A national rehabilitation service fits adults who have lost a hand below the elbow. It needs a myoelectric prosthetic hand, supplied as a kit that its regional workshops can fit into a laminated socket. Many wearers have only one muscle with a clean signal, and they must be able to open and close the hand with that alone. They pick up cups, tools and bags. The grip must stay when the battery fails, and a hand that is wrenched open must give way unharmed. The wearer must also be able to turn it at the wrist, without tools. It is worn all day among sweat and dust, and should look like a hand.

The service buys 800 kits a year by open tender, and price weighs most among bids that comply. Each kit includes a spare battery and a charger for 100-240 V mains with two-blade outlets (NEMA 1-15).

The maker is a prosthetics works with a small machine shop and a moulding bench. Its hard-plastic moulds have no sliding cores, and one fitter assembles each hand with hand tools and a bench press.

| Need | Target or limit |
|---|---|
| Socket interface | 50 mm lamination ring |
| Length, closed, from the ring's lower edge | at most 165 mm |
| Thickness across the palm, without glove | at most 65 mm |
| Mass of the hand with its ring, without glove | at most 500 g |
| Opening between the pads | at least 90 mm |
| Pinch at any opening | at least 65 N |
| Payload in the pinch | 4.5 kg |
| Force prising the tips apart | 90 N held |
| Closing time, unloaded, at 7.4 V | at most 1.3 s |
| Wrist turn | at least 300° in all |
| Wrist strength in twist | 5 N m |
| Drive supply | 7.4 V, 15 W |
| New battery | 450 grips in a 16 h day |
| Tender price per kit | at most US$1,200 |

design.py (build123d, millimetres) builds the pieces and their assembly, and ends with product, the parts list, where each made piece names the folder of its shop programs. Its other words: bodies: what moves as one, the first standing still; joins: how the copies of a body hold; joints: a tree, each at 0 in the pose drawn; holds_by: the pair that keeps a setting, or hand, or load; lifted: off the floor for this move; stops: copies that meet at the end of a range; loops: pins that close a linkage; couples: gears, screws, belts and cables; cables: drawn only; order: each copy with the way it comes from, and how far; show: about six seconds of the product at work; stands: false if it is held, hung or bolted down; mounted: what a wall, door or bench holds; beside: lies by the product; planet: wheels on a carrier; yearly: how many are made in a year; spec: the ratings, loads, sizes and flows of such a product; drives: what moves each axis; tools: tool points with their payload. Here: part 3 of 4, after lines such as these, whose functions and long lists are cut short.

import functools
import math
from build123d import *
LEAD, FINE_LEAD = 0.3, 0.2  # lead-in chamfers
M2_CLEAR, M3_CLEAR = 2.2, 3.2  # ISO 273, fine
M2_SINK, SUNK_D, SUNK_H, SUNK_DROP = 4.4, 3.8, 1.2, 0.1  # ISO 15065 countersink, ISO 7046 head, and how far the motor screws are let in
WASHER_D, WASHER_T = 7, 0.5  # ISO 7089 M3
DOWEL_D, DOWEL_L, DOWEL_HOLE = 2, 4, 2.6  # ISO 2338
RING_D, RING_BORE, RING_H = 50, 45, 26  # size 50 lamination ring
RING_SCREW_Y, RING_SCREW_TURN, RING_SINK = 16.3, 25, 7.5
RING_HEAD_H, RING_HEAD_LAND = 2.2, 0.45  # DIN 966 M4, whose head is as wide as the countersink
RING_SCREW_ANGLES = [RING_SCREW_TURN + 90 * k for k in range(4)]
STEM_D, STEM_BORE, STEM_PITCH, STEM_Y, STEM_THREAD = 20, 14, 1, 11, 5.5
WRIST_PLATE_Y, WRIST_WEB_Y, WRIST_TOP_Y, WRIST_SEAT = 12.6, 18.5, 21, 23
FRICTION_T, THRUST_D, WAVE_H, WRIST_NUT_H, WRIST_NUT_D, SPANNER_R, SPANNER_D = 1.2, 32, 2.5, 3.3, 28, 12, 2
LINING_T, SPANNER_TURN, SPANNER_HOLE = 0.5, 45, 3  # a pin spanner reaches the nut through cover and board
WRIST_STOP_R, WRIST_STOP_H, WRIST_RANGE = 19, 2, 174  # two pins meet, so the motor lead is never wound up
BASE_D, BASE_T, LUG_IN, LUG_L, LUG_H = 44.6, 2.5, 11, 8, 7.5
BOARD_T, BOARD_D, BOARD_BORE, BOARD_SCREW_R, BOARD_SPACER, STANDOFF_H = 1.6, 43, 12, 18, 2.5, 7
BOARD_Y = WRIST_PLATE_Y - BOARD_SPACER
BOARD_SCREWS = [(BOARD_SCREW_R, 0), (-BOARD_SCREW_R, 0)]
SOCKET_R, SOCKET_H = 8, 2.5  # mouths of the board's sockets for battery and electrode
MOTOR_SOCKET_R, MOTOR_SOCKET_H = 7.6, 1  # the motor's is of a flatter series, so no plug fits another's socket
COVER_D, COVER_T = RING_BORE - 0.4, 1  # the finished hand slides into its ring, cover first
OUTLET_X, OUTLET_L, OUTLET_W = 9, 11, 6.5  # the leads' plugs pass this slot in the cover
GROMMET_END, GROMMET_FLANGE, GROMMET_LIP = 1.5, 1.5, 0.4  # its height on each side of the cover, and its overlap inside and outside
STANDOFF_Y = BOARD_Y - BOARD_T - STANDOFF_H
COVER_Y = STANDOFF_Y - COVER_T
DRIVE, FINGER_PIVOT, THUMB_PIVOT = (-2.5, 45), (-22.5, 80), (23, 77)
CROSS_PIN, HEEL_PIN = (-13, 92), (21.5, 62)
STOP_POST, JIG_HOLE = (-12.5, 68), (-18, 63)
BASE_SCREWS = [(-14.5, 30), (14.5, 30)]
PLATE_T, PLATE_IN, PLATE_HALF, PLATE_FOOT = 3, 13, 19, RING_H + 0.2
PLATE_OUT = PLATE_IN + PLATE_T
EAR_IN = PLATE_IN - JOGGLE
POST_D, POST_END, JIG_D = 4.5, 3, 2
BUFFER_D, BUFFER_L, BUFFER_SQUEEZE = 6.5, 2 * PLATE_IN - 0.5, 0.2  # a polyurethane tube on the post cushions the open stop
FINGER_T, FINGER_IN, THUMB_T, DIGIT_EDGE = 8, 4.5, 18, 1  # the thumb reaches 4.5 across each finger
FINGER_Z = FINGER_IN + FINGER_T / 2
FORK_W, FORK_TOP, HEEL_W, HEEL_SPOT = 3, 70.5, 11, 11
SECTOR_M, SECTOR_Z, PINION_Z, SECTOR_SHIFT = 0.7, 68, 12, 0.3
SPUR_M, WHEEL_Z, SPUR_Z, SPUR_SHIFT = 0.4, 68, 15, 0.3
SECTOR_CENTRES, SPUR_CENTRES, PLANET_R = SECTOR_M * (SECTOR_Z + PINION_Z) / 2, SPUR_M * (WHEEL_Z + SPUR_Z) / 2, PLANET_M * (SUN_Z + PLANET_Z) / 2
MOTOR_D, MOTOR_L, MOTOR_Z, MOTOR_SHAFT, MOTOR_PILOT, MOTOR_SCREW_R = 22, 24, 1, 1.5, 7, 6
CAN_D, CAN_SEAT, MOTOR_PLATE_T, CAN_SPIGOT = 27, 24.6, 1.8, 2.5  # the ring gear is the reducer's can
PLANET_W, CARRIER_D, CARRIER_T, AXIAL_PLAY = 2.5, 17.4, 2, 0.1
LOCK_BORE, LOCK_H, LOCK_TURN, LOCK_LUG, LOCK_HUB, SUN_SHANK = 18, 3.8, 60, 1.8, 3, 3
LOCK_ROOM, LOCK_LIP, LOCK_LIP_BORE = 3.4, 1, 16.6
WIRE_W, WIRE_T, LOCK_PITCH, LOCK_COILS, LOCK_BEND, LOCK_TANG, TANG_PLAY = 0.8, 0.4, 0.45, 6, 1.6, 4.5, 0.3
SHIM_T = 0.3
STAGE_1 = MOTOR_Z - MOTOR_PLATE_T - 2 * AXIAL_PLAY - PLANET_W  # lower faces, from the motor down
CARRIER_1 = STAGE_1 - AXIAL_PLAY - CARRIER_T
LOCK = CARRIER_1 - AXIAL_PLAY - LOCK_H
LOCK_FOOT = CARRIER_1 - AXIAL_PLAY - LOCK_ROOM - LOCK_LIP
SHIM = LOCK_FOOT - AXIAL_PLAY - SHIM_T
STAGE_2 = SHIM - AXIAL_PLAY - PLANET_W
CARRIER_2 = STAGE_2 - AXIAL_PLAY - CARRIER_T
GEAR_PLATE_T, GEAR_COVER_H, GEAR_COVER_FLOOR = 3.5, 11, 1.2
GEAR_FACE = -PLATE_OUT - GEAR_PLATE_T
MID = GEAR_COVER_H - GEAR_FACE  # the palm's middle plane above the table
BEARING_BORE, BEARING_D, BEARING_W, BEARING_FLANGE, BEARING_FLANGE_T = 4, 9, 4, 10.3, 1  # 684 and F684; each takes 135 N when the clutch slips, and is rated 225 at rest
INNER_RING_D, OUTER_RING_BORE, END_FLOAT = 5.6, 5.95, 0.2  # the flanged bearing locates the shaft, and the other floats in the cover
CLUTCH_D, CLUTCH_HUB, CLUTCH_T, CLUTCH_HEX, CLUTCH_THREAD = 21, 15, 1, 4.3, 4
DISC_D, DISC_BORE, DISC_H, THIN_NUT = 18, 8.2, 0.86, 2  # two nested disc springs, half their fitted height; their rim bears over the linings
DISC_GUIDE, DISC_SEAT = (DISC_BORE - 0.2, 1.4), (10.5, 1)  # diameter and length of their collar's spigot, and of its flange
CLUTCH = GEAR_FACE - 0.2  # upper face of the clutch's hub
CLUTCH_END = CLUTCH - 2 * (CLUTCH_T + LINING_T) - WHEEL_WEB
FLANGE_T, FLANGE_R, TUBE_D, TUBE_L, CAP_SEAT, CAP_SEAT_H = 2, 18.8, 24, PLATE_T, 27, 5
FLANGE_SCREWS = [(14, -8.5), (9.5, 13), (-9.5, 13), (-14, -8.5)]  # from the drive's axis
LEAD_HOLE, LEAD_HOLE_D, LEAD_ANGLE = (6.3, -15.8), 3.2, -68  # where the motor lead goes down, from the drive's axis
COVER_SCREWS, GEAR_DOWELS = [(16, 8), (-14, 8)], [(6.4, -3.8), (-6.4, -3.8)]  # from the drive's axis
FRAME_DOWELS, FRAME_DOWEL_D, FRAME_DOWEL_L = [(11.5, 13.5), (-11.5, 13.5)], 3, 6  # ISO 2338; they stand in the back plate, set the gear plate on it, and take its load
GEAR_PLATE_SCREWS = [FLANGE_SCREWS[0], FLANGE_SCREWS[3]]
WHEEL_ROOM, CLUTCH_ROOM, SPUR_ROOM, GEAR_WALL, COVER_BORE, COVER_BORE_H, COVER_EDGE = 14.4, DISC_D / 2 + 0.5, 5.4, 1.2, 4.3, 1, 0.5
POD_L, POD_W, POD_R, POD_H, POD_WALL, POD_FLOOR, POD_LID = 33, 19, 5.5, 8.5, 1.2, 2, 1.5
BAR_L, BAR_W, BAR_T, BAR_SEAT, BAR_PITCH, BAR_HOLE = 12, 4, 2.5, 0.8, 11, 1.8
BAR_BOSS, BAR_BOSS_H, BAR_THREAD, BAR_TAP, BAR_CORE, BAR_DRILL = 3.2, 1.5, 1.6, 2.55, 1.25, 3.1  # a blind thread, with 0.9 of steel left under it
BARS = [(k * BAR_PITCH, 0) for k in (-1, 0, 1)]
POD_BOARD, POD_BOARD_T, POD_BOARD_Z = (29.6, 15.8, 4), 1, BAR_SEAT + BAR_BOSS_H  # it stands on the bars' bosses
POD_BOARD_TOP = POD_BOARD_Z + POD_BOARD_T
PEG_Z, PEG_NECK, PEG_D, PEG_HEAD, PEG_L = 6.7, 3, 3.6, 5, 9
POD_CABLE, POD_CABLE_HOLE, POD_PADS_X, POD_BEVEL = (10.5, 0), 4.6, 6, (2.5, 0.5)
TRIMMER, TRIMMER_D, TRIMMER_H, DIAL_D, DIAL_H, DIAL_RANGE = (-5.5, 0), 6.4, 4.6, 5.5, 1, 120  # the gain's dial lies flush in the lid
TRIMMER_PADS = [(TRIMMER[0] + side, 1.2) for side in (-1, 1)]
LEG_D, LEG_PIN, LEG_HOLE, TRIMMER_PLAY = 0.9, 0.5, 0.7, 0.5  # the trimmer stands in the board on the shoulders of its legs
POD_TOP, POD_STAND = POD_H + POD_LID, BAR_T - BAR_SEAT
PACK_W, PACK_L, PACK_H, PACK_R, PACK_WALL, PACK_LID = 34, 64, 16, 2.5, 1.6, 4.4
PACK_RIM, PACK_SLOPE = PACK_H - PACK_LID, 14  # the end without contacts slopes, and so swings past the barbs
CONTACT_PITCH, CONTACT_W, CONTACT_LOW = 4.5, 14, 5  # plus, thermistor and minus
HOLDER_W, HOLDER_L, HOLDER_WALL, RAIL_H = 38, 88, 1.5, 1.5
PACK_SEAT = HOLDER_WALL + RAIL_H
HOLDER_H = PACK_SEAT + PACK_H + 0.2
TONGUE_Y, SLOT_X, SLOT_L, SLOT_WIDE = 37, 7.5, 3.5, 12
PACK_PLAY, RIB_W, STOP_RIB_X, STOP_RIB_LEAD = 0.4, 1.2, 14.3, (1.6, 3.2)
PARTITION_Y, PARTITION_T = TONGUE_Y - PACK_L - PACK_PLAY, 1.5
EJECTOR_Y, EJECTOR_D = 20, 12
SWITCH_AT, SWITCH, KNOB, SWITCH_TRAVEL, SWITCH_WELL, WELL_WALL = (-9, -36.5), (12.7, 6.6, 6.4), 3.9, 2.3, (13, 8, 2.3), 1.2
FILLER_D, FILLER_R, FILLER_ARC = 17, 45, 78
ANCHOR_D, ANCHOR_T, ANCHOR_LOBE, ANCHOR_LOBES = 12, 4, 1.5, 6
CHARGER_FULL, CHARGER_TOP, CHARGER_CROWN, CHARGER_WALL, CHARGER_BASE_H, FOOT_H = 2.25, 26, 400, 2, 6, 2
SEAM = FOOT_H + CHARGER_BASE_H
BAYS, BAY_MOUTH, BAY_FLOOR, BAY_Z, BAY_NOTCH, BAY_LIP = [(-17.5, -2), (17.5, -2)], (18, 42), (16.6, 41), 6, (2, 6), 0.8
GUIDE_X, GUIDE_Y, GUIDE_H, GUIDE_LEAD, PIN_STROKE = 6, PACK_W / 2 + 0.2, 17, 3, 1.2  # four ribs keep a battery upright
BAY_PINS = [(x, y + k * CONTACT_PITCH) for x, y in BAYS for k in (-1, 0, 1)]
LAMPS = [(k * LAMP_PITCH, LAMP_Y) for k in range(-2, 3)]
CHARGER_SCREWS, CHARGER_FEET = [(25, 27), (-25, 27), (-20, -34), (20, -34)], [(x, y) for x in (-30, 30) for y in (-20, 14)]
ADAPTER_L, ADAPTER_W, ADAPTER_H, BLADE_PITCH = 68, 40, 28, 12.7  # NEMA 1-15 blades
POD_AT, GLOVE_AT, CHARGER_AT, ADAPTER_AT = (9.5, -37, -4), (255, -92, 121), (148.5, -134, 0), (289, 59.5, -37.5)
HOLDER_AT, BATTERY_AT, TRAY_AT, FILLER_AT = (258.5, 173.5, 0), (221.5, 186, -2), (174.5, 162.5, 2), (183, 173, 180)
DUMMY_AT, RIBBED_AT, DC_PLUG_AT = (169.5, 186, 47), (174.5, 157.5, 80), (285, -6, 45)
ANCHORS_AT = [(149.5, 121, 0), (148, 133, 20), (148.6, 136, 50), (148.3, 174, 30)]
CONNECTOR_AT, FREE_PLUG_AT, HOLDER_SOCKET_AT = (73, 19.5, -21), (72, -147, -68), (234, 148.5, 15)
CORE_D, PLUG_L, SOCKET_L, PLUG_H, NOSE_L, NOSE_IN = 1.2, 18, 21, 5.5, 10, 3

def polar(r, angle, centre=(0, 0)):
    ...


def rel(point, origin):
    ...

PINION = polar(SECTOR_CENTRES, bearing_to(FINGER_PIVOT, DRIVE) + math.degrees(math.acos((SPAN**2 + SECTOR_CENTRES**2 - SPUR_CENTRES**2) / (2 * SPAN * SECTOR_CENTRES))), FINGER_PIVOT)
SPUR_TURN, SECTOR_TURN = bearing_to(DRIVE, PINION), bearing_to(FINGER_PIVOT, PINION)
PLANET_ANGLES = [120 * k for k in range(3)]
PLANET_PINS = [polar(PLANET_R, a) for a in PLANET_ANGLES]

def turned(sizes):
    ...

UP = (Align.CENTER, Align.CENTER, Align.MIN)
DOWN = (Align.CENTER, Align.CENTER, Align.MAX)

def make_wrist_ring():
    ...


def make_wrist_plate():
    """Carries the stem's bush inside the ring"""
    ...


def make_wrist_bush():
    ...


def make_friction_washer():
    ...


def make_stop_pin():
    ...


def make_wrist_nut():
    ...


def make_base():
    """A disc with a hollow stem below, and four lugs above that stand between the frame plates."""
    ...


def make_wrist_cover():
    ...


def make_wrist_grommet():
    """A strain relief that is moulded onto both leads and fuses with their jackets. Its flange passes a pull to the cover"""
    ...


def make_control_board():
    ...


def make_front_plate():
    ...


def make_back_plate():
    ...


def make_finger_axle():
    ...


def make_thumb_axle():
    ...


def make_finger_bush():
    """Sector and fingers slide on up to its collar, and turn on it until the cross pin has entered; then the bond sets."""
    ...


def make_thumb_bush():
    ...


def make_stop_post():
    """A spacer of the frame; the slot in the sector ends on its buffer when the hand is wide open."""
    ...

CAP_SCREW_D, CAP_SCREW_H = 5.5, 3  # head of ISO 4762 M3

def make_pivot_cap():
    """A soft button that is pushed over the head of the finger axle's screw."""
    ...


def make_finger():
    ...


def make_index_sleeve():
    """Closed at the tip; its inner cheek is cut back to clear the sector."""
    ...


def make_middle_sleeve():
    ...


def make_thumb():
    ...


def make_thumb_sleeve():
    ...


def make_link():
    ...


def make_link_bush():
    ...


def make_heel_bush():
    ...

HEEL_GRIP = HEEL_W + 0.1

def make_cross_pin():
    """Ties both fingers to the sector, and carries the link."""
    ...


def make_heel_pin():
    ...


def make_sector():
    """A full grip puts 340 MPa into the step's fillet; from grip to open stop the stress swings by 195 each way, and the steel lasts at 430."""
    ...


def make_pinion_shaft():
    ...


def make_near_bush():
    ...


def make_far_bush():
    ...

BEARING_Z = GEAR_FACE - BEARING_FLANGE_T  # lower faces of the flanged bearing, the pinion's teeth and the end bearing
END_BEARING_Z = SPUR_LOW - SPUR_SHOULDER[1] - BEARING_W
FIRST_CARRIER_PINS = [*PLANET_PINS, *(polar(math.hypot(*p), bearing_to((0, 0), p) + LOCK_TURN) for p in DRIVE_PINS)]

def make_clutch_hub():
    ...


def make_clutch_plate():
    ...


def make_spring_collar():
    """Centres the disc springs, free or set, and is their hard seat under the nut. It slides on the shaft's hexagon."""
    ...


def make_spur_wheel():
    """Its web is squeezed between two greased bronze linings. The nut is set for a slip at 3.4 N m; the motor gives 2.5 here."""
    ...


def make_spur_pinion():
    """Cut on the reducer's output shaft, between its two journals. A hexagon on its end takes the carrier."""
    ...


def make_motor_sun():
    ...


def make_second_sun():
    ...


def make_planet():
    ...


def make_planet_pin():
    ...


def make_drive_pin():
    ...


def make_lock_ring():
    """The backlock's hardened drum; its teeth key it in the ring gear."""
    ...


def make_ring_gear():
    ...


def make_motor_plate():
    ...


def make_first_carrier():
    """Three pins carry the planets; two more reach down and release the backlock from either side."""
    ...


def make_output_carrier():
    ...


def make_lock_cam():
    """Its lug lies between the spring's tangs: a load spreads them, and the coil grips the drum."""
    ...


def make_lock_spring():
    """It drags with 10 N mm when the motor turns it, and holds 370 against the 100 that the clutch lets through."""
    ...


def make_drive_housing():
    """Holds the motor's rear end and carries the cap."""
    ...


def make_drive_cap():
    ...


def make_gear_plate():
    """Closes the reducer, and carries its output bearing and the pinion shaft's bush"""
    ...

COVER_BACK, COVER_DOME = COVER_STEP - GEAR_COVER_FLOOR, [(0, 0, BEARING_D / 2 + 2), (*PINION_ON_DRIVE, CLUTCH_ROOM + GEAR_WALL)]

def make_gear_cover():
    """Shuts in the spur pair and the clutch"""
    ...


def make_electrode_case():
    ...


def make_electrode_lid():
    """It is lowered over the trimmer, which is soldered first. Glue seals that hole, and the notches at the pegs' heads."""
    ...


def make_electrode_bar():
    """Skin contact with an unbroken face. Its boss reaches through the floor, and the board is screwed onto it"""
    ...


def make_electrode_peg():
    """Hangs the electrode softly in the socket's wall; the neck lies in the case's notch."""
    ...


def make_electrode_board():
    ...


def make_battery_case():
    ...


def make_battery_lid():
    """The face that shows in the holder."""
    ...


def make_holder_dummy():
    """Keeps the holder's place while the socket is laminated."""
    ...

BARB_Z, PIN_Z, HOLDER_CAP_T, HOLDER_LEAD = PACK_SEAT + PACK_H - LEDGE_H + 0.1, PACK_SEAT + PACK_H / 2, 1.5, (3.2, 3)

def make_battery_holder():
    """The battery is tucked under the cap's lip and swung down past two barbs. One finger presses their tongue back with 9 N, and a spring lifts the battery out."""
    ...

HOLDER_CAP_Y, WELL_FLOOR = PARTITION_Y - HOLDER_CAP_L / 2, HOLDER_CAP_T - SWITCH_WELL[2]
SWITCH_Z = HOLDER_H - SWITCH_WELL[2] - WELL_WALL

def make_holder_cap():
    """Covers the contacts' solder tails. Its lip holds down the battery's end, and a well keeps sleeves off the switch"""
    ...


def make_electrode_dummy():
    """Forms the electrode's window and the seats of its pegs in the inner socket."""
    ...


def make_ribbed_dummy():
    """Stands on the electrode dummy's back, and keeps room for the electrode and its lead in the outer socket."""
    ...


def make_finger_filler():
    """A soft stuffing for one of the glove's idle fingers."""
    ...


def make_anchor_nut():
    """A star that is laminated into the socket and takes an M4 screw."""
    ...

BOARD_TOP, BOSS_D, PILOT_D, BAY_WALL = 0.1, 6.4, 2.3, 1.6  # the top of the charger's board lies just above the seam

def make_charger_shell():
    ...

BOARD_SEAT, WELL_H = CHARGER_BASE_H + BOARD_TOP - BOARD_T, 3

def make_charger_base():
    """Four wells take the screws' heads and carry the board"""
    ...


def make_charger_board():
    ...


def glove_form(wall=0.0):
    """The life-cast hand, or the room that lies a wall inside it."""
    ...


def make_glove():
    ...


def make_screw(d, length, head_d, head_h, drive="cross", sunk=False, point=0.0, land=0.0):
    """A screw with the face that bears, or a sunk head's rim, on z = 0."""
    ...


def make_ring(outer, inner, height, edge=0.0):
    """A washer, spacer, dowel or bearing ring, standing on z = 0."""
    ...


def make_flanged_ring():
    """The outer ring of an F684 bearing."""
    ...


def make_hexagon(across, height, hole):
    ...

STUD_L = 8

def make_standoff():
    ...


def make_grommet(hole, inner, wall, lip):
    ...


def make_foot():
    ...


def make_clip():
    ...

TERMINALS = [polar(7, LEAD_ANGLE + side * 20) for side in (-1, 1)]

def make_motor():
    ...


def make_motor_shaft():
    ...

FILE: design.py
def connector_body(length, poles):
    """A housing in its moulded boot, from its face at x = 0 back to the cable. A collar on the boot ends in a step."""
    width = 2.5 * poles + 2
    sections = [(0, 2.5, 1), (3, 0, 0), (length - 7.5, 0, 0), (length - 7, 1.6, 1), (length - 1, 2.8, 1.6), (length, 3.6, 2.2)]  # x, and how much narrower and lower
    with BuildPart() as body:
        for x, narrower, lower in sections:
            with BuildSketch(Plane.YZ.offset(-x)):
                RectangleRounded(width - narrower, PLUG_H - lower, 1.5)
        loft(ruled=True)
    return body.part


def nose(poles, play=0.0):
    with BuildSketch(Plane.YZ) as sketch:
        RectangleRounded(1.2 * poles + 1.4 + play, 2.6 + play, 0.4)
        Rectangle(1 + play, 1.8 + play / 2, align=(Align.CENTER, Align.MIN))
    return sketch.sketch


def make_plug(poles):
    with BuildPart() as plug:
        add(connector_body(PLUG_L, poles))
        extrude(nose(poles), amount=NOSE_L)
    return plug.part


def make_socket(poles):
    with BuildPart() as socket:
        add(connector_body(SOCKET_L, poles))
        extrude(nose(poles, -0.04), amount=-NOSE_IN, mode=Mode.SUBTRACT)
    return socket.part


CELLS, CELLS_Y = (28, 50, 12), -1.5


def make_cells():
    with BuildPart() as cells:
        Box(*CELLS, align=UP)
        fillet(cells.edges().filter_by(Axis.Y), 2)
    return cells.part


def make_contact_block(height, centre, wall, radius, proud):
    """Plus, thermistor and minus. The block slides into a wall's notch, and faces -y."""
    with BuildPart() as contacts:
        Box(CONTACT_W - 0.4, wall, height, align=(Align.CENTER, Align.MIN, Align.MIN))
        with Locations((0, wall, 0)):
            Box(CONTACT_W + 3, 1.2, height, align=(Align.CENTER, Align.MIN, Align.MIN))
        with Locations(*(Pos(k * CONTACT_PITCH, 0, centre) * Rot(90, 0, 0) for k in (-1, 0, 1))):
            Cylinder(radius, proud, align=UP)
    return contacts.part


SWITCH_TAGS, TAG_L, KNOB_SUNK = [(k * 4.7, 0, -SWITCH[2]) for k in (-1, 0, 1)], 2.5, 1.5


def make_switch():
    """Hangs below its top face."""
    with BuildPart() as switch:
        Box(*SWITCH, align=DOWN)
        Box(KNOB + SWITCH_TRAVEL, KNOB + 0.1, KNOB_SUNK, align=DOWN, mode=Mode.SUBTRACT)
        with Locations(*SWITCH_TAGS):
            Box(0.8, 1.3, TAG_L, align=DOWN)
    return switch.part


def make_switch_knob():
    with BuildPart() as knob:
        Box(KNOB, KNOB, KNOB_SUNK + WELL_WALL + SWITCH_WELL[2] - 0.1, align=UP)
        chamfer(knob.faces().sort_by(Axis.Z)[-1].edges(), 0.4)
    return knob.part


def make_trimmer():
    with BuildPart() as trimmer:
        Cylinder(TRIMMER_D / 2, TRIMMER_H, align=DOWN)
        Cylinder(DIAL_D / 2 + 0.05, DIAL_H, align=DOWN, mode=Mode.SUBTRACT)
        with Locations(*((*rel(pad, TRIMMER), POD_BOARD_TOP - POD_TOP) for pad in TRIMMER_PADS)):
            Cylinder(LEG_D / 2, POD_TOP - TRIMMER_H - POD_BOARD_TOP, align=UP)
            Cylinder(LEG_PIN / 2, POD_BOARD_T, align=DOWN)
    return trimmer.part


def make_dial():
    with BuildPart() as dial:
        Cylinder(DIAL_D / 2, DIAL_H, align=DOWN)
        Box(3, 0.7, DIAL_H / 2, align=DOWN, rotation=(0, 0, 45), mode=Mode.SUBTRACT)
    return dial.part


def make_spring_pin():
    with BuildPart() as pin:
        revolve(turned(dict(outside=[(2.4, BAY_Z - BOARD_TOP), (1.6, PIN_STROKE)])), Axis.Z)
    return pin.part


def make_lamp():
    with BuildPart() as lamp:
        Cylinder(1.5, CHARGER_TOP - 0.5, align=UP)
        fillet(lamp.edges().sort_by(Axis.Z)[-1], 1.4)
        Cylinder(2, CHARGER_TOP - 5, align=UP)
    return lamp.part


PLINTH_X, PLINTH_H, ADAPTER_SEAM, ADAPTER_BEVEL, GROOVE = ADAPTER_L / 2 - 19, 6, 7 - ADAPTER_W / 2, 3.5, 0.6


def make_adapter():
    with BuildPart() as adapter:
        Box(ADAPTER_L, ADAPTER_W, ADAPTER_H, align=UP)
        fillet(adapter.edges().filter_by(Axis.Z).group_by(Axis.Y)[-1], 5)
        chamfer([e for f in adapter.faces().filter_by(Axis.Z) for e in f.edges() if e.center().Y > -ADAPTER_W / 2], ADAPTER_BEVEL)
        with BuildSketch(Plane.XZ.offset(-ADAPTER_SEAM)):
            with Locations((0, ADAPTER_H / 2)):
                Rectangle(ADAPTER_L + 2, ADAPTER_H + 2)
                with BuildSketch(mode=Mode.PRIVATE) as waist:
                    Rectangle(ADAPTER_L - 2 * GROOVE, ADAPTER_H - 2 * GROOVE)
                    chamfer(waist.vertices(), ADAPTER_BEVEL)
                add(waist.sketch, mode=Mode.SUBTRACT)
        extrude(amount=GROOVE, mode=Mode.SUBTRACT)
        with Locations((PLINTH_X, -ADAPTER_W / 2, ADAPTER_H / 2)):
            Box(34, 2 * PLINTH_H, ADAPTER_H - 6)
        with Locations(Pos(-ADAPTER_L / 2, -10, ADAPTER_H / 2) * Rot(0, -90, 0)):
            Cone(4.5, 2.8, 10, align=UP)
            with Locations(*((0, 0, z) for z in (2, 4, 6, 8))):
                add(make_ring(10, 4.6, 0.7), mode=Mode.SUBTRACT)
    return adapter.part


def make_blade():
    with BuildPart() as blade:
        Box(1.5, 16, 6.3, align=(Align.CENTER, Align.MAX, Align.CENTER))
        fillet(blade.edges().filter_by(Axis.X).group_by(Axis.Y)[0], 2.5)
        with Locations(Pos(0, -11.8, 0) * Rot(0, 90, 0)):
            Hole(1.6)
    return blade.part


DC_RIBS, DC_GRIP, DC_D = 5, 18, 9


def make_dc_plug():
    with BuildPart() as plug:
        revolve(turned(dict(outside=[*(step for k in range(DC_RIBS) for step in ((6 + k * 0.4, 1.6), (4.5 + k * 0.4, 1))), (DC_D, DC_GRIP)], edge=0.6)), Axis.Z)
    return plug.part


# ================================================================ places
def across(point, z=0.0, turn=0.0, flip=False):
    """On an axis across the palm, z from its middle plane."""
    return Location((point[0], point[1], MID + z), turn) * Rot(180 * flip, 0, 0)


def on_drive(point):
    return DRIVE[0] + point[0], DRIVE[1] + point[1]


def in_wrist(y, x=0.0, down=0.0, flip=False):
    """On a line along the wrist's axis; the piece's z points to the fingertips."""
    return Pos(x, y, MID - down) * Rot(90 if flip else -90, 0, 0)


def lying(place, z=0.0):
    return Location((place[0], place[1], z), place[2])


PINION_TURN = SECTOR_TURN + 180 + 180 / PINION_Z + SECTOR_TURN % (360 / SECTOR_Z) * SECTOR_Z / PINION_Z
WASHERS = [across(at, side * z, turn, side < 0) for at, z, turn in ((FINGER_PIVOT, PLATE_OUT, 0), (THUMB_PIVOT, EAR_IN + PLATE_T, -50), (CROSS_PIN, FINGER_Z + FINGER_T / 2, 15)) for side in (1, -1)]
ON_WASHERS = [place * Pos(0, 0, WASHER_T) for place in WASHERS]
FRICTION_Y = WRIST_WEB_Y - LINING_T - FRICTION_T
WAVE_Y = FRICTION_Y - WAVE_H
POD = lying(POD_AT, POD_STAND)
CHARGER_SEAM = lying(CHARGER_AT, SEAM)
HOLDER = lying(HOLDER_AT, HOLDER_H) * Rot(0, 180, 0)
PACKS = [lying(BATTERY_AT, PACK_H) * Rot(0, 180, 0), HOLDER * Pos(0, TONGUE_Y - PACK_L / 2, PACK_SEAT)]
POWER_SWITCH, GAIN_DIAL = HOLDER * Pos(*SWITCH_AT, SWITCH_Z), POD * Pos(*TRIMMER, POD_TOP)
PACK_CONTACTS, HOLDER_CONTACTS = Pos(0, -PACK_L / 2 + 0.2, CONTACT_LOW), Pos(0, PARTITION_Y, PIN_Z - 3) * Rot(0, 0, 180)
MATED, DC_PLUG = lying(CONNECTOR_AT, PLUG_H / 2), lying(DC_PLUG_AT, DC_D / 2) * Rot(0, 90, 0)
FREE_PLUG, HOLDER_SOCKET = lying(FREE_PLUG_AT, PLUG_H / 2), lying(HOLDER_SOCKET_AT, PLUG_H / 2)
ELECTRODE_PLUG = MATED * Pos(NOSE_L - NOSE_IN, 0, 0) * Rot(0, 0, 180)

if __name__ == "__main__":
    finger, planet, pivot_cap, dowel, clip = make_finger(), make_planet(), make_pivot_cap(), make_ring(DOWEL_D, 0, DOWEL_L, 0.2), make_clip()
    bar, peg, anchor_nut, standoff, lamp, spring_pin, blade = make_electrode_bar(), make_electrode_peg(), make_anchor_nut(), make_standoff(), make_lamp(), make_spring_pin(), make_blade()
    battery_case, battery_lid, cells, pack_contacts = make_battery_case(), make_battery_lid(), make_cells(), make_contact_block(PACK_RIM - CONTACT_LOW, PACK_H / 2 - CONTACT_LOW, PACK_WALL, 1.5, 0.2)
    ring_screw, frame_screw, axle_screw, thumb_screw = make_screw(4, 8, RING_SINK, 1, sunk=True, land=RING_HEAD_LAND), make_screw(3, 8, 5.6, 2.4), make_screw(3, 6, CAP_SCREW_D, CAP_SCREW_H, "hex"), make_screw(3, 6, 6, 1.8, "slot")
    sunk_screw, long_screw, short_screw = make_screw(2, 4, SUNK_D, 0, sunk=True, land=(M2_SINK - SUNK_D) / 2), make_screw(2, 12, 3.8, 2, "hex"), make_screw(2, 6, 3.8, 2, "hex")
    cover_screw, bar_screw, charger_screw = make_screw(2.5, 5, 5, 2.1), make_screw(BAR_THREAD, 3, 3.2, 1.3), make_screw(2.9, 13, 5.5, 2.4, point=2.3)
    spacer, disc_spring, foot = make_ring(5, 2.7, BOARD_SPACER), make_ring(DISC_D, DISC_BORE, DISC_H), make_foot()
    planet_pin, drive_pin, stop_pin = make_planet_pin(), make_drive_pin(), make_stop_pin()
    inner_ring, frame_dowel = make_ring(INNER_RING_D, BEARING_BORE, BEARING_W), make_ring(FRAME_DOWEL_D, 0, FRAME_DOWEL_L, LEAD)
    finger_screw, washer, clutch_lining = make_screw(3, 6, 5.6, 2.4), make_ring(WASHER_D, M3_CLEAR, WASHER_T), make_ring(CLUTCH_D, CLUTCH_HUB + 0.1, LINING_T)
    assembly = Compound(children=[
        in_wrist(0) * make_wrist_ring(),  # Wrist ring-1
        in_wrist(WRIST_PLATE_Y) * make_wrist_plate(),  # Wrist plate-1
        *[in_wrist(RING_SCREW_Y) * Rot(0, 0, a) * Rot(0, 90, 0) * Pos(0, 0, RING_D / 2 + RING_HEAD_LAND) * ring_screw for a in RING_SCREW_ANGLES],  # Ring screw
        in_wrist(WRIST_TOP_Y) * make_wrist_bush(),  # Wrist bush-1
        in_wrist(FRICTION_Y) * make_friction_washer(),  # Friction washer-1
        in_wrist(WRIST_WEB_Y - LINING_T) * make_ring(WRIST_NUT_D, WRIST_SEAT, LINING_T),  # Wrist lining-1
        in_wrist(WAVE_Y) * make_ring(WRIST_NUT_D, STEM_D + 0.5, WAVE_H),  # Wave spring-1
        in_wrist(WAVE_Y - WRIST_NUT_H) * make_wrist_nut(),  # Wrist nut-1
        in_wrist(0) * make_base(),  # Base-1
        in_wrist(WRIST_TOP_Y, down=-WRIST_STOP_R) * stop_pin,  # Stop pin-1
        in_wrist(RING_H - BASE_T, down=WRIST_STOP_R, flip=True) * stop_pin,  # Stop pin-2
        in_wrist(BOARD_Y, flip=True) * make_control_board(),  # Control board-1
        *[in_wrist(BOARD_Y, x) * spacer for x, _ in BOARD_SCREWS],  # Board spacer
        *[in_wrist(STANDOFF_Y, x) * standoff for x, _ in BOARD_SCREWS],  # Standoff
        in_wrist(COVER_Y) * make_wrist_cover(),  # Wrist cover-1
        Pos(OUTLET_X, COVER_Y, MID) * Rot(0, -90, 0) * make_wrist_grommet(),  # Wrist grommet-1
        *[in_wrist(COVER_Y, x, flip=True) * cover_screw for x, _ in BOARD_SCREWS],  # Cover screw
        across(DRIVE, PLATE_IN) * make_front_plate(),  # Front plate-1
        across(DRIVE, -PLATE_IN) * make_back_plate(),  # Back plate-1
        *[across(p, side * PLATE_OUT, 30, side < 0) * frame_screw for side in (1, -1) for p in BASE_SCREWS],  # Frame screw
        across(FINGER_PIVOT) * make_finger_axle(),  # Finger axle-1
        across(THUMB_PIVOT) * make_thumb_axle(),  # Thumb axle-1
        across(STOP_POST) * make_stop_post(),  # Stop post-1
        across(STOP_POST, -BUFFER_L / 2) * make_ring(BUFFER_D, POST_D, BUFFER_L),  # Stop buffer-1
        *[place * washer for place in WASHERS],  # Washer
        *[place * axle_screw for place in ON_WASHERS[:2]],  # Axle screw
        *[place * pivot_cap for place in WASHERS[:2]],  # Pivot cap
        *[place * thumb_screw for place in ON_WASHERS[2:4]],  # Thumb screw
        *[across(FINGER_PIVOT, side * FINGER_Z) * finger for side in (1, -1)],  # Finger
        across(FINGER_PIVOT, FINGER_Z) * make_index_sleeve(),  # Index sleeve-1
        across(FINGER_PIVOT, -FINGER_Z) * make_middle_sleeve(),  # Middle sleeve-1
        across(FINGER_PIVOT) * make_finger_bush(),  # Finger bush-1
        across(FINGER_PIVOT, FORK_W / 2) * make_sector(),  # Sector-1
        across(CROSS_PIN) * make_cross_pin(),  # Cross pin-1
        *[place * finger_screw for place in ON_WASHERS[4:]],  # Finger screw
        across(CROSS_PIN) * make_link(),  # Link-1
        across(CROSS_PIN) * make_link_bush(),  # Link bush-1
        across(HEEL_PIN) * make_heel_bush(),  # Heel bush-1
        across(THUMB_PIVOT) * make_thumb(),  # Thumb-1
        across(THUMB_PIVOT) * make_thumb_sleeve(),  # Thumb sleeve-1
        across(THUMB_PIVOT) * make_thumb_bush(),  # Thumb bush-1
        across(HEEL_PIN) * make_heel_pin(),  # Heel pin-1
        *[across(HEEL_PIN, side * (HEEL_GRIP / 2 + 0.025), 90, side < 0) * clip for side in (1, -1)],  # Heel clip
        across(PINION, 0, PINION_TURN) * make_pinion_shaft(),  # Pinion shaft-1
        across(PINION, PLATE_IN) * make_near_bush(),  # Near bush-1
        across(PINION, GEAR_FACE + GEAR_PLATE_T / 2) * make_far_bush(),  # Far bush-1
        across(PINION, CLUTCH, PINION_TURN) * make_clutch_hub(),  # Clutch hub-1
        across(PINION, CLUTCH - CLUTCH_T - LINING_T, SPUR_TURN + 180 + 180 / WHEEL_Z) * make_spur_wheel(),  # Spur wheel-1
        *[across(PINION, z) * clutch_lining for z in (CLUTCH - CLUTCH_T - LINING_T, CLUTCH_END + CLUTCH_T)],  # Clutch lining
        across(PINION, CLUTCH_END, PINION_TURN) * make_clutch_plate(),  # Clutch plate-1
        *[across(PINION, CLUTCH_END - k * DISC_H) * disc_spring for k in (1, 2)],  # Disc spring
        across(PINION, CLUTCH_END - 2 * DISC_H, PINION_TURN) * make_spring_collar(),  # Spring collar-1
        across(PINION, CLUTCH_END - 2 * DISC_H - DISC_SEAT[1] - THIN_NUT) * make_hexagon(7, THIN_NUT, CLUTCH_THREAD),  # Clutch nut-1
        across(DRIVE, 0, SPUR_TURN) * make_spur_pinion(),  # Spur pinion-1
        across(DRIVE, PLATE_OUT) * make_drive_housing(),  # Drive housing-1
        *[across(on_drive(p), PLATE_OUT + FLANGE_T, 20) * sunk_screw for p in FLANGE_SCREWS],  # Flange screw
        across(on_drive(LEAD_HOLE), PLATE_IN) * make_ring(LEAD_HOLE_D + 0.1, 2.6, PLATE_T + FLANGE_T),  # Lead sleeve-1
        across(DRIVE, PLATE_OUT + FLANGE_T) * make_drive_cap(),  # Drive cap-1
        across(DRIVE, MOTOR_Z) * make_motor(),  # Motor-1
        across(DRIVE, STAGE_1) * make_motor_shaft(),  # Motor shaft-1
        across(DRIVE, MOTOR_Z - MOTOR_PLATE_T) * make_motor_plate(),  # Motor plate-1
        *[across(polar(MOTOR_SCREW_R, a, DRIVE), MOTOR_Z - MOTOR_PLATE_T + SUNK_DROP, 0, True) * sunk_screw for a in PLANET_ANGLES],  # Motor screw
        across(DRIVE, -PLATE_OUT) * make_ring_gear(),  # Ring gear-1
        across(DRIVE, STAGE_1) * make_motor_sun(),  # Motor sun-1
        *[across(polar(PLANET_R, a, DRIVE), z, a) * planet for z in (STAGE_1, STAGE_2) for a in PLANET_ANGLES],  # Planet
        *[across(on_drive(p), z - AXIAL_PLAY) * planet_pin for z in (STAGE_1, STAGE_2) for p in PLANET_PINS],  # Planet pin
        across(DRIVE, CARRIER_1) * make_first_carrier(),  # First carrier-1
        *[across(on_drive(p), CARRIER_1, flip=True) * drive_pin for p in FIRST_CARRIER_PINS[3:]],  # Drive pin
        across(DRIVE, LOCK_FOOT) * make_lock_ring(),  # Lock ring-1
        across(DRIVE, LOCK_FOOT + LOCK_LIP + LOCK_PITCH / 2, LOCK_TURN) * make_lock_spring(),  # Lock spring-1
        across(DRIVE, LOCK, LOCK_TURN) * make_lock_cam(),  # Lock cam-1
        across(DRIVE, STAGE_2) * make_second_sun(),  # Second sun-1
        across(DRIVE, SHIM) * make_ring(22, 5, SHIM_T),  # Shim-1
        across(DRIVE, CARRIER_2) * make_output_carrier(),  # Output carrier-1
        across(DRIVE, BEARING_Z) * inner_ring,  # Output bearing inner-1
        across(DRIVE, BEARING_Z) * make_flanged_ring(),  # Output bearing outer-1
        across(DRIVE, END_BEARING_Z) * inner_ring,  # End bearing inner-1
        across(DRIVE, END_BEARING_Z) * make_ring(BEARING_D, OUTER_RING_BORE, BEARING_W, 0.15),  # End bearing outer-1
        across(DRIVE, -PLATE_OUT) * make_gear_plate(),  # Gear plate-1
        *[across(on_drive(p), -PLATE_IN - FRAME_DOWEL_L) * frame_dowel for p in FRAME_DOWELS],  # Frame dowel
        across(DRIVE, GEAR_FACE) * make_gear_cover(),  # Gear cover-1
        *[across(on_drive(p), GEAR_FACE - DOWEL_L / 2) * dowel for p in GEAR_DOWELS],  # Cover dowel
        *[across(on_drive(p), GEAR_FACE + COVER_BACK + COVER_BORE_H, 0, True) * long_screw for p in COVER_SCREWS],  # Gear cover screw
        *[across(on_drive(p), GEAR_FACE, 0, True) * short_screw for p in GEAR_PLATE_SCREWS],  # Gear plate screw
        POD * make_electrode_case(),  # Electrode case-1
        POD * Pos(0, 0, POD_H) * make_electrode_lid(),  # Electrode lid-1
        POD * Pos(0, 0, POD_BOARD_Z) * make_electrode_board(),  # Electrode board-1
        *[POD * Pos(x, y, BAR_SEAT - BAR_T) * bar for x, y in BARS],  # Electrode bar
        *[POD * Pos(x, y, POD_BOARD_TOP) * bar_screw for x, y in BARS],  # Bar screw
        *[POD * Pos(side * POD_L / 2, 0, PEG_Z) * Rot(0, side * 90, 0) * peg for side in (-1, 1)],  # Electrode peg
        POD * Pos(*POD_CABLE, POD_H) * make_grommet(POD_CABLE_HOLE, 3.7, POD_LID, 0.6),  # Electrode grommet-1
        GAIN_DIAL * make_trimmer(),  # Trimmer-1
        GAIN_DIAL * make_dial(),  # Trimmer dial-1
        MATED * make_socket(3),  # Electrode socket-1
        ELECTRODE_PLUG * make_plug(3),  # Electrode plug-1
        FREE_PLUG * make_plug(2),  # Battery plug-1
        HOLDER_SOCKET * make_socket(2),  # Battery socket-1
        HOLDER * make_battery_holder(),  # Battery holder-1
        HOLDER * HOLDER_CONTACTS * make_contact_block(HOLDER_H - HOLDER_CAP_T - PIN_Z + 3, 3, PARTITION_T, 0.8, PACK_PLAY),  # Holder contacts-1
        HOLDER * Pos(0, HOLDER_CAP_Y, HOLDER_H - HOLDER_CAP_T) * make_holder_cap(),  # Holder cap-1
        HOLDER * Pos(0, EJECTOR_Y, HOLDER_WALL) * make_ring(EJECTOR_D, EJECTOR_D / 2, RAIL_H),  # Ejector spring-1
        POWER_SWITCH * make_switch(),  # Switch-1
        POWER_SWITCH * Pos(-SWITCH_TRAVEL / 2, 0, -KNOB_SUNK) * make_switch_knob(),  # Switch knob-1
        *[place * battery_case for place in PACKS],  # Battery case
        *[place * Pos(0, 0, PACK_RIM) * battery_lid for place in PACKS],  # Battery lid
        *[place * Pos(0, CELLS_Y, PACK_WALL) * cells for place in PACKS],  # Cells
        *[place * PACK_CONTACTS * pack_contacts for place in PACKS],  # Battery contacts
        lying(TRAY_AT) * make_holder_dummy(),  # Holder dummy-1
        lying(DUMMY_AT, HOLDER_H) * make_electrode_dummy(),  # Electrode dummy-1
        lying(RIBBED_AT, HOLDER_WALL) * make_ribbed_dummy(),  # Ribbed dummy-1
        lying(FILLER_AT, FILLER_D / 2) * make_finger_filler(),  # Finger filler-1
        *[lying(place, z) * anchor_nut for place, z in zip(ANCHORS_AT, (0, 0, ANCHOR_T, 0))],  # Anchor nut
        lying(GLOVE_AT, -glove_form().bounding_box().min.Z) * make_glove(),  # Glove-1
        CHARGER_SEAM * make_charger_shell(),  # Charger shell-1
        lying(CHARGER_AT, FOOT_H) * make_charger_base(),  # Charger base-1
        CHARGER_SEAM * Pos(0, 0, BOARD_TOP - BOARD_T) * make_charger_board(),  # Charger board-1
        *[CHARGER_SEAM * Pos(x, y, BOARD_TOP) * spring_pin for x, y in BAY_PINS],  # Spring pin
        *[CHARGER_SEAM * Pos(x, y, BOARD_TOP) * lamp for x, y in LAMPS[::4]],  # Red lamp
        *[CHARGER_SEAM * Pos(x, y, BOARD_TOP) * lamp for x, y in LAMPS[1::2]],  # Green lamp
        CHARGER_SEAM * Pos(*LAMPS[2], BOARD_TOP) * lamp,  # Yellow lamp-1
        *[lying(CHARGER_AT, FOOT_H + WELL_H) * Pos(x, y) * Rot(180, 0, 0) * charger_screw for x, y in CHARGER_SCREWS],  # Charger screw
        *[lying(CHARGER_AT, FOOT_H) * Pos(x, y) * foot for x, y in CHARGER_FEET],  # Foot
        lying(ADAPTER_AT) * make_adapter(),  # Adapter-1
        *[lying(ADAPTER_AT, ADAPTER_H / 2) * Pos(PLINTH_X + side * BLADE_PITCH / 2, -ADAPTER_W / 2 - PLINTH_H) * blade for side in (-1, 1)],  # Adapter blade
        DC_PLUG * make_dc_plug(),  # Adapter plug-1
        DC_PLUG * Pos(0, 0, DC_RIBS * 2.6 + DC_GRIP) * make_ring(5.5, 2.1, 10, 0.4),  # Adapter barrel-1
    ])


# ================================================================ product
def made(name, material, finish, **more):
    return {name: {"folder": name.lower().replace(" ", "_"), "material": material, "finish": finish, **more}}


def thread(d, pitch, start, end, male=False):
    return {"male": male, "d": d, "pitch": pitch, "from": list(start), "to": list(end)}


def copies(name, *numbers):
    return [f"{name}-{n}" for n in numbers]


def put(names, way=None, travel=20, **more):
    return {"put": names.split(", ") if isinstance(names, str) else names, **({"from": way, "travel": travel} if way else {}), **more}


def hinge(name, on, at, **more):
    """An axis across the palm, which turns the body of the same name."""
    return {"name": name, "type": "hinge", "on": on, "moves": name, "at": [*at, MID], "axis": [0, 0, 1], **more}


def spot(place, x=0.0, y=0.0, z=0.0):
    return list((place * Pos(x, y, z)).position)


def lead(points, cores, finish, d=CORE_D, body="wrist", on_edge=0):
    """A flat cable, core by core: its cores lie side by side across the way that it runs. At the first on_edge points they lie flat to the wrist's cover."""
    points = [Vector(p) for p in points]
    ways = [((b - p).normalized() + (p - a).normalized() if a != p != b else b - a).normalized() for a, p, b in zip(points[:1] + points, points, points[1:] + points[-1:])]
    side, sides = Vector(1, 0, 0), []
    for k, way in enumerate(ways):
        level = way.cross(Vector(0, 1, 0) if k < on_edge else Vector(0, 0, 1))
        side = level.normalized() * math.copysign(1, level.dot(side) if sides else 1) if level.length > 0.3 else side
        sides.append(side)
    bodies = body if isinstance(body, list) else [body] * len(points)
    return [{"d": d, "finish": finish, "through": [[b, list(p + s * d * (k - (cores - 1) / 2)), list(w)] for b, p, s, w in zip(bodies, points, sides, ways)]} for k in range(cores)]


def on_table(points, z=CORE_D / 2):
    return [p if len(p) == 3 else (*p, z) for p in points]


ALUMINIUM, SHEET, STAINLESS, GEAR_STEEL, TOUGH_STEEL, BRONZE = "aluminium 6061-T6", "aluminium 5052-H32", "stainless steel 303", "case-hardening steel 16MnCr5", "alloy steel 42CrMo4", "phosphor bronze"
HARD_SHEET = "aluminium 7075-T6"  # yields at 500 MPa; the front plate's saddle carries 185 at a full grip, and 255 when the clutch slips
TAN, GREY, BLACK, WHITE, SMOKE, LEAD_GREY = "#96705a plastic", "#7d8080 plastic", "#111315 plastic", "#ecebe6 plastic", "#b3b1a6 clear plastic", "#7b7d7e plastic"
NEAR, FAR, TIPWARD, ARMWARD = [0, 0, 1], [0, 0, -1], [0, 1, 0], [0, -1, 0]
ADAPTER = "mains adapter 100-240 V to 12 V 1 A with 5.5 x 2.1 plug"
SLIDE_SWITCH, SEALED_TRIMMER = "sealed slide switch, on and off, 6 A 28 V", "sealed cermet trimmer 500 k, 6.4 round, with slotted dial"
MOTOR = "coreless DC motor 22 x 24, 7.4 V 6 W 9000 rpm, 7.5 mNm/A, 2.2 ohm"
FLANGED_BEARING = "flanged ball bearing F684ZZ, 4 x 9 x 4"
SUNK_SCREW = {"bought": "ISO7046 M2x4 countersunk screw", "finish": "steel", "material": "steel", "grams": 0.12, "threads": [thread(2, 0.4, (0, 0, -SUNK_H), (0, 0, -4), True)]}
STAGES = [("first carrier", "rotor", "Motor sun-1", (1, 2, 3)), ("output carrier", "first carrier", "Second sun-1", (4, 5, 6))]
CHARGER_PARTS = [*copies("Spring pin", 1, 2, 3, 4, 5, 6), *copies("Red lamp", 1, 2), *copies("Green lamp", 1, 2), "Yellow lamp-1"]
KIT = [
    *"Electrode case-1, Electrode lid-1, Electrode board-1, Electrode grommet-1, Trimmer-1, Trimmer dial-1, Electrode socket-1, Electrode plug-1, Battery plug-1, Battery socket-1".split(", "),
    *"Battery holder-1, Holder contacts-1, Holder cap-1, Ejector spring-1, Switch-1, Switch knob-1, Holder dummy-1, Electrode dummy-1, Ribbed dummy-1, Finger filler-1, Glove-1".split(", "),
    *"Charger shell-1, Charger base-1, Charger board-1, Adapter-1, Adapter plug-1, Adapter barrel-1".split(", "),
    *(copy for name in ("Electrode peg", "Battery case", "Battery lid", "Cells", "Battery contacts", "Adapter blade") for copy in copies(name, 1, 2)),
    *(copy for name in ("Electrode bar", "Bar screw") for copy in copies(name, 1, 2, 3)),
    *(copy for name in ("Anchor nut", "Charger screw", "Foot") for copy in copies(name, 1, 2, 3, 4)),
    *CHARGER_PARTS,
]
SOCKET_Y, MOTOR_SOCKET_Y = (BOARD_Y - BOARD_T - height for height in (SOCKET_H, MOTOR_SOCKET_H))
MOTOR_TOP = MID + MOTOR_Z + MOTOR_L + 1.1
LEAD_DOWN = on_drive(LEAD_HOLE)


def motor_lead():
    """From the motor's tags out under the cap, down through the frame, and through the stem to the board."""
    way = [(*polar(r, LEAD_ANGLE, DRIVE), MOTOR_TOP - drop) for r, drop in ((12.3, 0), (13, 0), (15.8, 1.2))]
    way += [(*LEAD_DOWN, MOTOR_TOP - 4.2), (*LEAD_DOWN, MID + PLATE_IN - 1), (3, 29.2, MID + 7), (2, 27.8, MID + 3.6), (1.5, 24, MID + 2), (-1.5, 17, MID + 0.5), (0, 12, MID - 1), (0, MOTOR_SOCKET_Y + 1.4, MID - 2.5), (0, MOTOR_SOCKET_Y, MID - 6), (0, MOTOR_SOCKET_Y, MID - MOTOR_SOCKET_R)]
    cores = lead(way, 2, "#c8641e plastic", body=["frame"] * 9 + ["wrist"] * 4)
    for core, tag in zip(cores, TERMINALS):
        core["through"].insert(0, ["frame", [*on_drive(tag), MOTOR_TOP], [*polar(1, LEAD_ANGLE), 0]])
    return cores


def wrist_lead(which, inside, outside):
    """From a socket on the board, round a bend of three diameters, straight through the grommet, and on over the table."""
    (cores, at), top, bend = which, COVER_Y + COVER_T + GROMMET_END, 3 * CORE_D
    through = [*(polar(bend, angle, (OUTLET_X - bend, top)) for angle in (90, 45, 10, 0)), (OUTLET_X, COVER_Y - GROMMET_END), (OUTLET_X, COVER_Y - 2 * GROMMET_END)]
    return lead(on_table([*inside, *((*p, MID + at) for p in through), *outside]), cores, LEAD_GREY, on_edge=len(inside) + len(through))


def holder_lead():
    """Plus goes from its spring pin through the switch, minus straight into the lead."""
    tail, low = PARTITION_Y - PARTITION_T - 1.2, SWITCH_Z - SWITCH[2] - TAG_L
    way = [spot(HOLDER, 0, y - HOLDER_L / 2, HOLDER_H - drop) for y, drop in ((6.5, 5.5), (4.5, 3), (2, 2.25), (0, 2.25))]
    way += [(258, 121, 1), (252, 115), (243, 119), (235, 133), (227, 139), (220, 134), (217, 123), (209, 117.5), (201.5, 123), (201.5, 134, 1.5), spot(HOLDER_SOCKET, -SOCKET_L - 4), spot(HOLDER_SOCKET, -SOCKET_L)]
    plus, minus = sorted(lead(on_table(way), 2, LEAD_GREY), key=lambda core: -core["through"][0][1][0])
    middle, last = ((SWITCH_AT[0] + x, SWITCH_AT[1]) for x, _, _ in SWITCH_TAGS[1:])
    for core, start in ((plus, [(*last, low + 1), (-1, SWITCH_AT[1] + 0.8, low + 2.5)]), (minus, [(CONTACT_PITCH, tail, PIN_Z), (CONTACT_PITCH - 1, tail - 3.5, PIN_Z)])):
        core["through"][:0] = lead([*(spot(HOLDER, *p) for p in start), core["through"][0][1]], 1, LEAD_GREY)[0]["through"][:-1]
    feed = [(-CONTACT_PITCH, tail, PIN_Z), (-CONTACT_PITCH - 0.7, tail - 1.6, PIN_Z - 2), (middle[0] + 1, middle[1] + 3, low + 1.2), (*middle, low + 1)]
    return [plus, minus, *lead([spot(HOLDER, *p) for p in feed], 1, "red plastic")]

def hank():
    """The adapter's cord: out of its sleeve, three times round inside a twist tie, and on to the plug."""
    line, half, wide = lying((256, 32.5, -57)), 32, 8
    turn = [(-12, 3), (2, 2.5), (half - 6, wide - 1), (half + 5, wide * 0.7), (half + wide, 0), (half + 5, -wide * 0.7), (half - 6, 1 - wide), (0, -3), (6 - half, 1 - wide), (-half - 3, -wide * 0.7), (-half - wide + 2, 0), (-half - 3, wide * 0.7), (6 - half, wide - 1)]
    rounds = [spot(line, x - 1.5 * k, y + (k - 1) * 1.5, 9.4 - 2.7 * (k + n / len(turn))) for k in range(3) for n, (x, y) in enumerate(turn)]
    start = [spot(lying(ADAPTER_AT), -ADAPTER_L / 2 - 10, -10, ADAPTER_H / 2), (242, 81.5, 14), (235, 76, 14), (236, 67, 14), (243.5, 57, 13)]
    rest = [(229, 73.5, 1.3), (222.5, 68, 1.3), (221.5, 57, 1.3), (227, 36, 1.3), (238.5, 6, 1.3), (250, -11.5, 1.3), (265, -16, 1.5), (277, -12.5, 3.5), spot(DC_PLUG)]
    tie = [spot(line, -1.5 + k / 6, *polar(6.6, 45 * k, (0, 6.9))) for k in range(13)]
    return [*lead([*start, *rounds[:-5], (241.5, 55, 1.3), (237.5, 68, 1.3), *rest], 1, "black rubber", 2.6), *lead(tie, 1, BLACK, 0.8)]


product = {
    "name": "Myoelectric prosthetic hand kit",
    "yearly": 800,
    "pieces": {
        **made("Wrist ring", ALUMINIUM, "aluminium"),
        **made("Wrist plate", ALUMINIUM, "aluminium"),
        **made("Wrist bush", "acetal (POM)", WHITE),
        **made("Friction washer", BRONZE, "bronze"),
        **made("Wrist nut", ALUMINIUM, "aluminium", threads=[thread(STEM_D, STEM_PITCH, (0, 0, 0), (0, 0, WRIST_NUT_H))]),
        **made("Base", ALUMINIUM, "aluminium", threads=[thread(STEM_D, STEM_PITCH, (0, 0, STEM_Y), (0, 0, STEM_Y + STEM_THREAD), True)]),
        **made("Wrist cover", SHEET, "aluminium"),
        **made("Wrist grommet", "TPU", LEAD_GREY),
        **made("Control board", "FR4", "green plastic"),
        **made("Front plate", HARD_SHEET, "aluminium"),
        **made("Back plate", HARD_SHEET, "aluminium"),
        **made("Finger axle", STAINLESS, "stainless steel"),
        **made("Thumb axle", STAINLESS, "stainless steel"),
        **made("Stop post", TOUGH_STEEL, "blackened steel"),
        **made("Pivot cap", "TPE", "#6c6d6a plastic"),
        **made("Finger", ALUMINIUM, "aluminium"),
        **made("Thumb", ALUMINIUM, "aluminium"),
        **made("Index sleeve", "silicone", SMOKE),
        **made("Middle sleeve", "silicone", SMOKE),
        **made("Thumb sleeve", "silicone", SMOKE),
        **made("Finger bush", BRONZE, "bronze"),
        **made("Thumb bush", BRONZE, "bronze"),
        **made("Cross pin", TOUGH_STEEL, "blackened steel"),
        **made("Heel pin", TOUGH_STEEL, "blackened steel"),
        **made("Link", "steel C45", "blackened steel"),
        **made("Link bush", BRONZE, "bronze"),
        **made("Heel bush", BRONZE, "bronze"),
        **made("Sector", GEAR_STEEL, "blackened steel"),
        **made("Pinion shaft", GEAR_STEEL, "steel"),
        **made("Near bush", BRONZE, "bronze"),
        **made("Far bush", BRONZE, "bronze"),
        **made("Clutch hub", "steel C45", "steel"),
        **made("Clutch plate", "steel C45", "steel"),
        **made("Spring collar", "steel C45", "steel"),
        **made("Spur wheel", GEAR_STEEL, "steel"),
        **made("Spur pinion", GEAR_STEEL, "steel"),
        **made("Drive housing", ALUMINIUM, "aluminium"),
        **made("Drive cap", "TPE", "#82847f plastic"),
        **made("Motor plate", ALUMINIUM, "aluminium"),
        **made("Ring gear", TOUGH_STEEL, "steel"),
        **made("Motor sun", TOUGH_STEEL, "steel"),
        **made("Second sun", TOUGH_STEEL, "steel"),
        **made("Planet", BRONZE, "bronze"),
        **made("Planet pin", TOUGH_STEEL, "steel"),
        **made("Stop pin", TOUGH_STEEL, "steel"),
        **made("Drive pin", TOUGH_STEEL, "steel"),
        **made("First carrier", "steel C45", "steel"),
        **made("Output carrier", TOUGH_STEEL, "steel"),
        **made("Lock ring", GEAR_STEEL, "steel"),
        **made("Lock cam", "steel C45", "steel"),
        **made("Lock spring", "spring steel", "steel", flexible=True),
        **made("Gear plate", ALUMINIUM, "aluminium"),
        **made("Gear cover", ALUMINIUM, "aluminium"),
        **made("Electrode case", "ABS", TAN),
        **made("Electrode lid", "ABS", TAN),
        **made("Electrode board", "FR4", "green plastic"),
        **made("Electrode bar", "stainless steel 316", "stainless steel"),
        **made("Electrode peg", "rubber NBR", "black rubber"),
        **made("Battery holder", "ABS", TAN),
        **made("Holder cap", "ABS", TAN),
        **made("Battery case", "ABS", TAN),
        **made("Battery lid", "ABS", TAN),
        **made("Holder dummy", "ABS", TAN),
        **made("Electrode dummy", "PP", GREY),
        **made("Ribbed dummy", "PP", GREY),
        **made("Finger filler", "foam", "#94704f plastic"),
        **made("Anchor nut", "stainless steel 304", "stainless steel"),
        **made("Glove", "silicone", "#7b583a rubber"),
        **made("Charger shell", "ABS", BLACK),
        **made("Charger base", "ABS", BLACK),
        **made("Charger board", "FR4", BLACK),
        "Ring screw": {"bought": "DIN966 M4x8 raised countersunk screw", "finish": "stainless steel", "material": "stainless steel", "grams": 1, "threads": [thread(4, 0.7, (0, 0, -RING_HEAD_H), (0, 0, -8), True)]},
        "Thumb screw": {"bought": "DIN85 M3x6 slotted pan head screw", "finish": "stainless steel", "material": "stainless steel", "grams": 0.6, "threads": [thread(3, 0.5, (0, 0, 0), (0, 0, -6), True)]},
        "Flange screw": SUNK_SCREW,
        "Motor screw": SUNK_SCREW,
        "Washer": {"bought": "ISO7089 M3"},
        "Frame screw": {"bought": "ISO7045 M3x8"},
        "Finger screw": {"bought": "ISO7045 M3x6"},
        "Axle screw": {"bought": "ISO4762 M3x6"},
        "Cover screw": {"bought": "ISO7045 M2.5x5"},
        "Gear cover screw": {"bought": "ISO4762 M2x12"},
        "Gear plate screw": {"bought": "ISO4762 M2x6"},
        "Bar screw": {"bought": "ISO7045 M1.6x3", "finish": "stainless steel", "material": "stainless steel 316"},
        "Charger screw": {"bought": "TAPPING 2.9x13"},
        "Clutch nut": {"bought": "ISO4035 M4"},
        "Heel clip": {"bought": "DIN6799 4", "finish": "blackened steel"},
        "Cover dowel": {"bought": f"ISO2338 {DOWEL_D}x{DOWEL_L}"},
        "Frame dowel": {"bought": f"ISO2338 {FRAME_DOWEL_D}x{FRAME_DOWEL_L}"},
        "Stop buffer": {"bought": f"polyurethane tube {POST_D} x {BUFFER_D} x {BUFFER_L}, 90 Shore A", "finish": "black rubber", "material": "TPU", "grams": 0.5},
        "Lead sleeve": {"bought": "silicone sleeve 2.6 x 3.3 x 5", "finish": BLACK, "material": "silicone", "grams": 0.02},
        "Output bearing inner": {"bought": FLANGED_BEARING, "finish": "steel", "material": "bearing steel 100Cr6", "grams": 0.35},
        "Output bearing outer": {"bought": FLANGED_BEARING, "finish": "steel", "material": "bearing steel 100Cr6", "grams": 0.8},
        **dict.fromkeys(["End bearing inner", "End bearing outer"], {"bought": "BEARING 684"}),
        "Wave spring": {"bought": "nested wave spring 20.5 x 28 x 0.35, 6 turns, 500 N at 2.5 mm, 3.8 free", "finish": "steel", "material": "spring steel", "grams": 4.6},
        "Disc spring": {"bought": "disc spring 18 x 8.2 x 0.8, 790 N at 0.92 mm, 1.3 free", "finish": "blackened steel", "material": "spring steel", "grams": 1.25},
        "Ejector spring": {"bought": "conical spring 12 x 6 x 0.6, 3.6 N at 1.5 mm, 10 free, lies flat at 0.6", "finish": "stainless steel", "material": "stainless steel 304", "grams": 0.3},
        "Wrist lining": {"bought": "dry friction lining 23 x 28 x 0.5, friction 0.35", "finish": "#4a3c30 plastic", "material": "phenolic laminate", "grams": 0.2},
        "Clutch lining": {"bought": "sintered bronze friction washer 15 x 21 x 0.5, friction 0.12 in grease", "finish": "bronze", "material": "sintered bronze", "grams": 0.6},
        "Shim": {"bought": "shim washer 5 x 22 x 0.3", "finish": "steel", "material": "spring steel", "grams": 0.8},
        "Board spacer": {"bought": "nylon spacer 2.7 x 5 x 2.5", "finish": WHITE, "material": "PA6", "grams": 0.04},
        "Standoff": {"bought": "brass standoff M2.5 x 7, male and female", "finish": "brass", "material": "brass", "grams": 1.1, "threads": [thread(2.5, 0.45, (0, 0, 0), (0, 0, STANDOFF_H - 2)), thread(2.5, 0.45, (0, 0, STANDOFF_H), (0, 0, STANDOFF_H + STUD_L), True)]},
        "Electrode grommet": {"bought": "silicone grommet 3.7 x 4.6 x 1.5", "finish": WHITE, "material": "silicone", "grams": 0.05},
        "Motor": {"bought": MOTOR, "finish": "steel", "material": "steel", "grams": 45, "threads": [thread(2, 0.4, (*p, 0), (*p, 3.5)) for p in (polar(MOTOR_SCREW_R, a) for a in PLANET_ANGLES)]},
        "Motor shaft": {"bought": MOTOR, "finish": "steel", "material": "steel", "grams": 0.4},
        "Electrode plug": {"bought": "keyed cable plug, 3-pole, 3 A", "finish": WHITE, "material": "PA6", "grams": 1},
        "Electrode socket": {"bought": "keyed cable socket, 3-pole, 3 A", "finish": WHITE, "material": "PA6", "grams": 1},
        "Battery plug": {"bought": "keyed cable plug, 2-pole, 3 A", "finish": WHITE, "material": "PA6", "grams": 0.8},
        "Battery socket": {"bought": "keyed cable socket, 2-pole, 3 A", "finish": WHITE, "material": "PA6", "grams": 0.8},
        "Cells": {"bought": "Li-ion pack 2S 7.4 V 800 mAh with protection board and thermistor", "finish": "#3c64a8 plastic", "grams": 32},
        "Battery contacts": {"bought": "battery contact block, 3 pads at 4.5 mm, 3 A", "finish": BLACK, "material": "PA6", "grams": 0.6},
        "Holder contacts": {"bought": "spring pin connector, 3 pins at 4.5 mm, 3 A", "finish": BLACK, "material": "PA6", "grams": 0.7},
        "Switch": {"bought": SLIDE_SWITCH, "finish": "steel", "grams": 1.8},
        "Switch knob": {"bought": SLIDE_SWITCH, "finish": BLACK, "grams": 0.1},
        "Trimmer": {"bought": SEALED_TRIMMER, "finish": TAN, "grams": 0.4},
        "Trimmer dial": {"bought": SEALED_TRIMMER, "finish": TAN, "grams": 0.05},
        "Spring pin": {"bought": "spring contact pin 2.4 x 7, 2 A, 0.6 N at 1.2 mm", "finish": "chrome", "material": "brass", "grams": 0.2},
        "Red lamp": {"bought": "LED 3 mm red on a 21 mm spacer", "finish": "#a01820 plastic", "grams": 0.4},
        "Green lamp": {"bought": "LED 3 mm green on a 21 mm spacer", "finish": "#3f9a58 plastic", "grams": 0.4},
        "Yellow lamp": {"bought": "LED 3 mm yellow on a 21 mm spacer", "finish": "#c0b028 plastic", "grams": 0.4},
        "Foot": {"bought": "FOOT 8x2"},
        "Adapter": {"bought": ADAPTER, "finish": "#1c1c1e plastic", "grams": 75},
        "Adapter blade": {"bought": ADAPTER, "finish": "chrome", "grams": 1.2},
        "Adapter plug": {"bought": ADAPTER, "finish": "#1c1c1e plastic", "grams": 3},
        "Adapter barrel": {"bought": ADAPTER, "finish": "chrome", "grams": 1},
    },
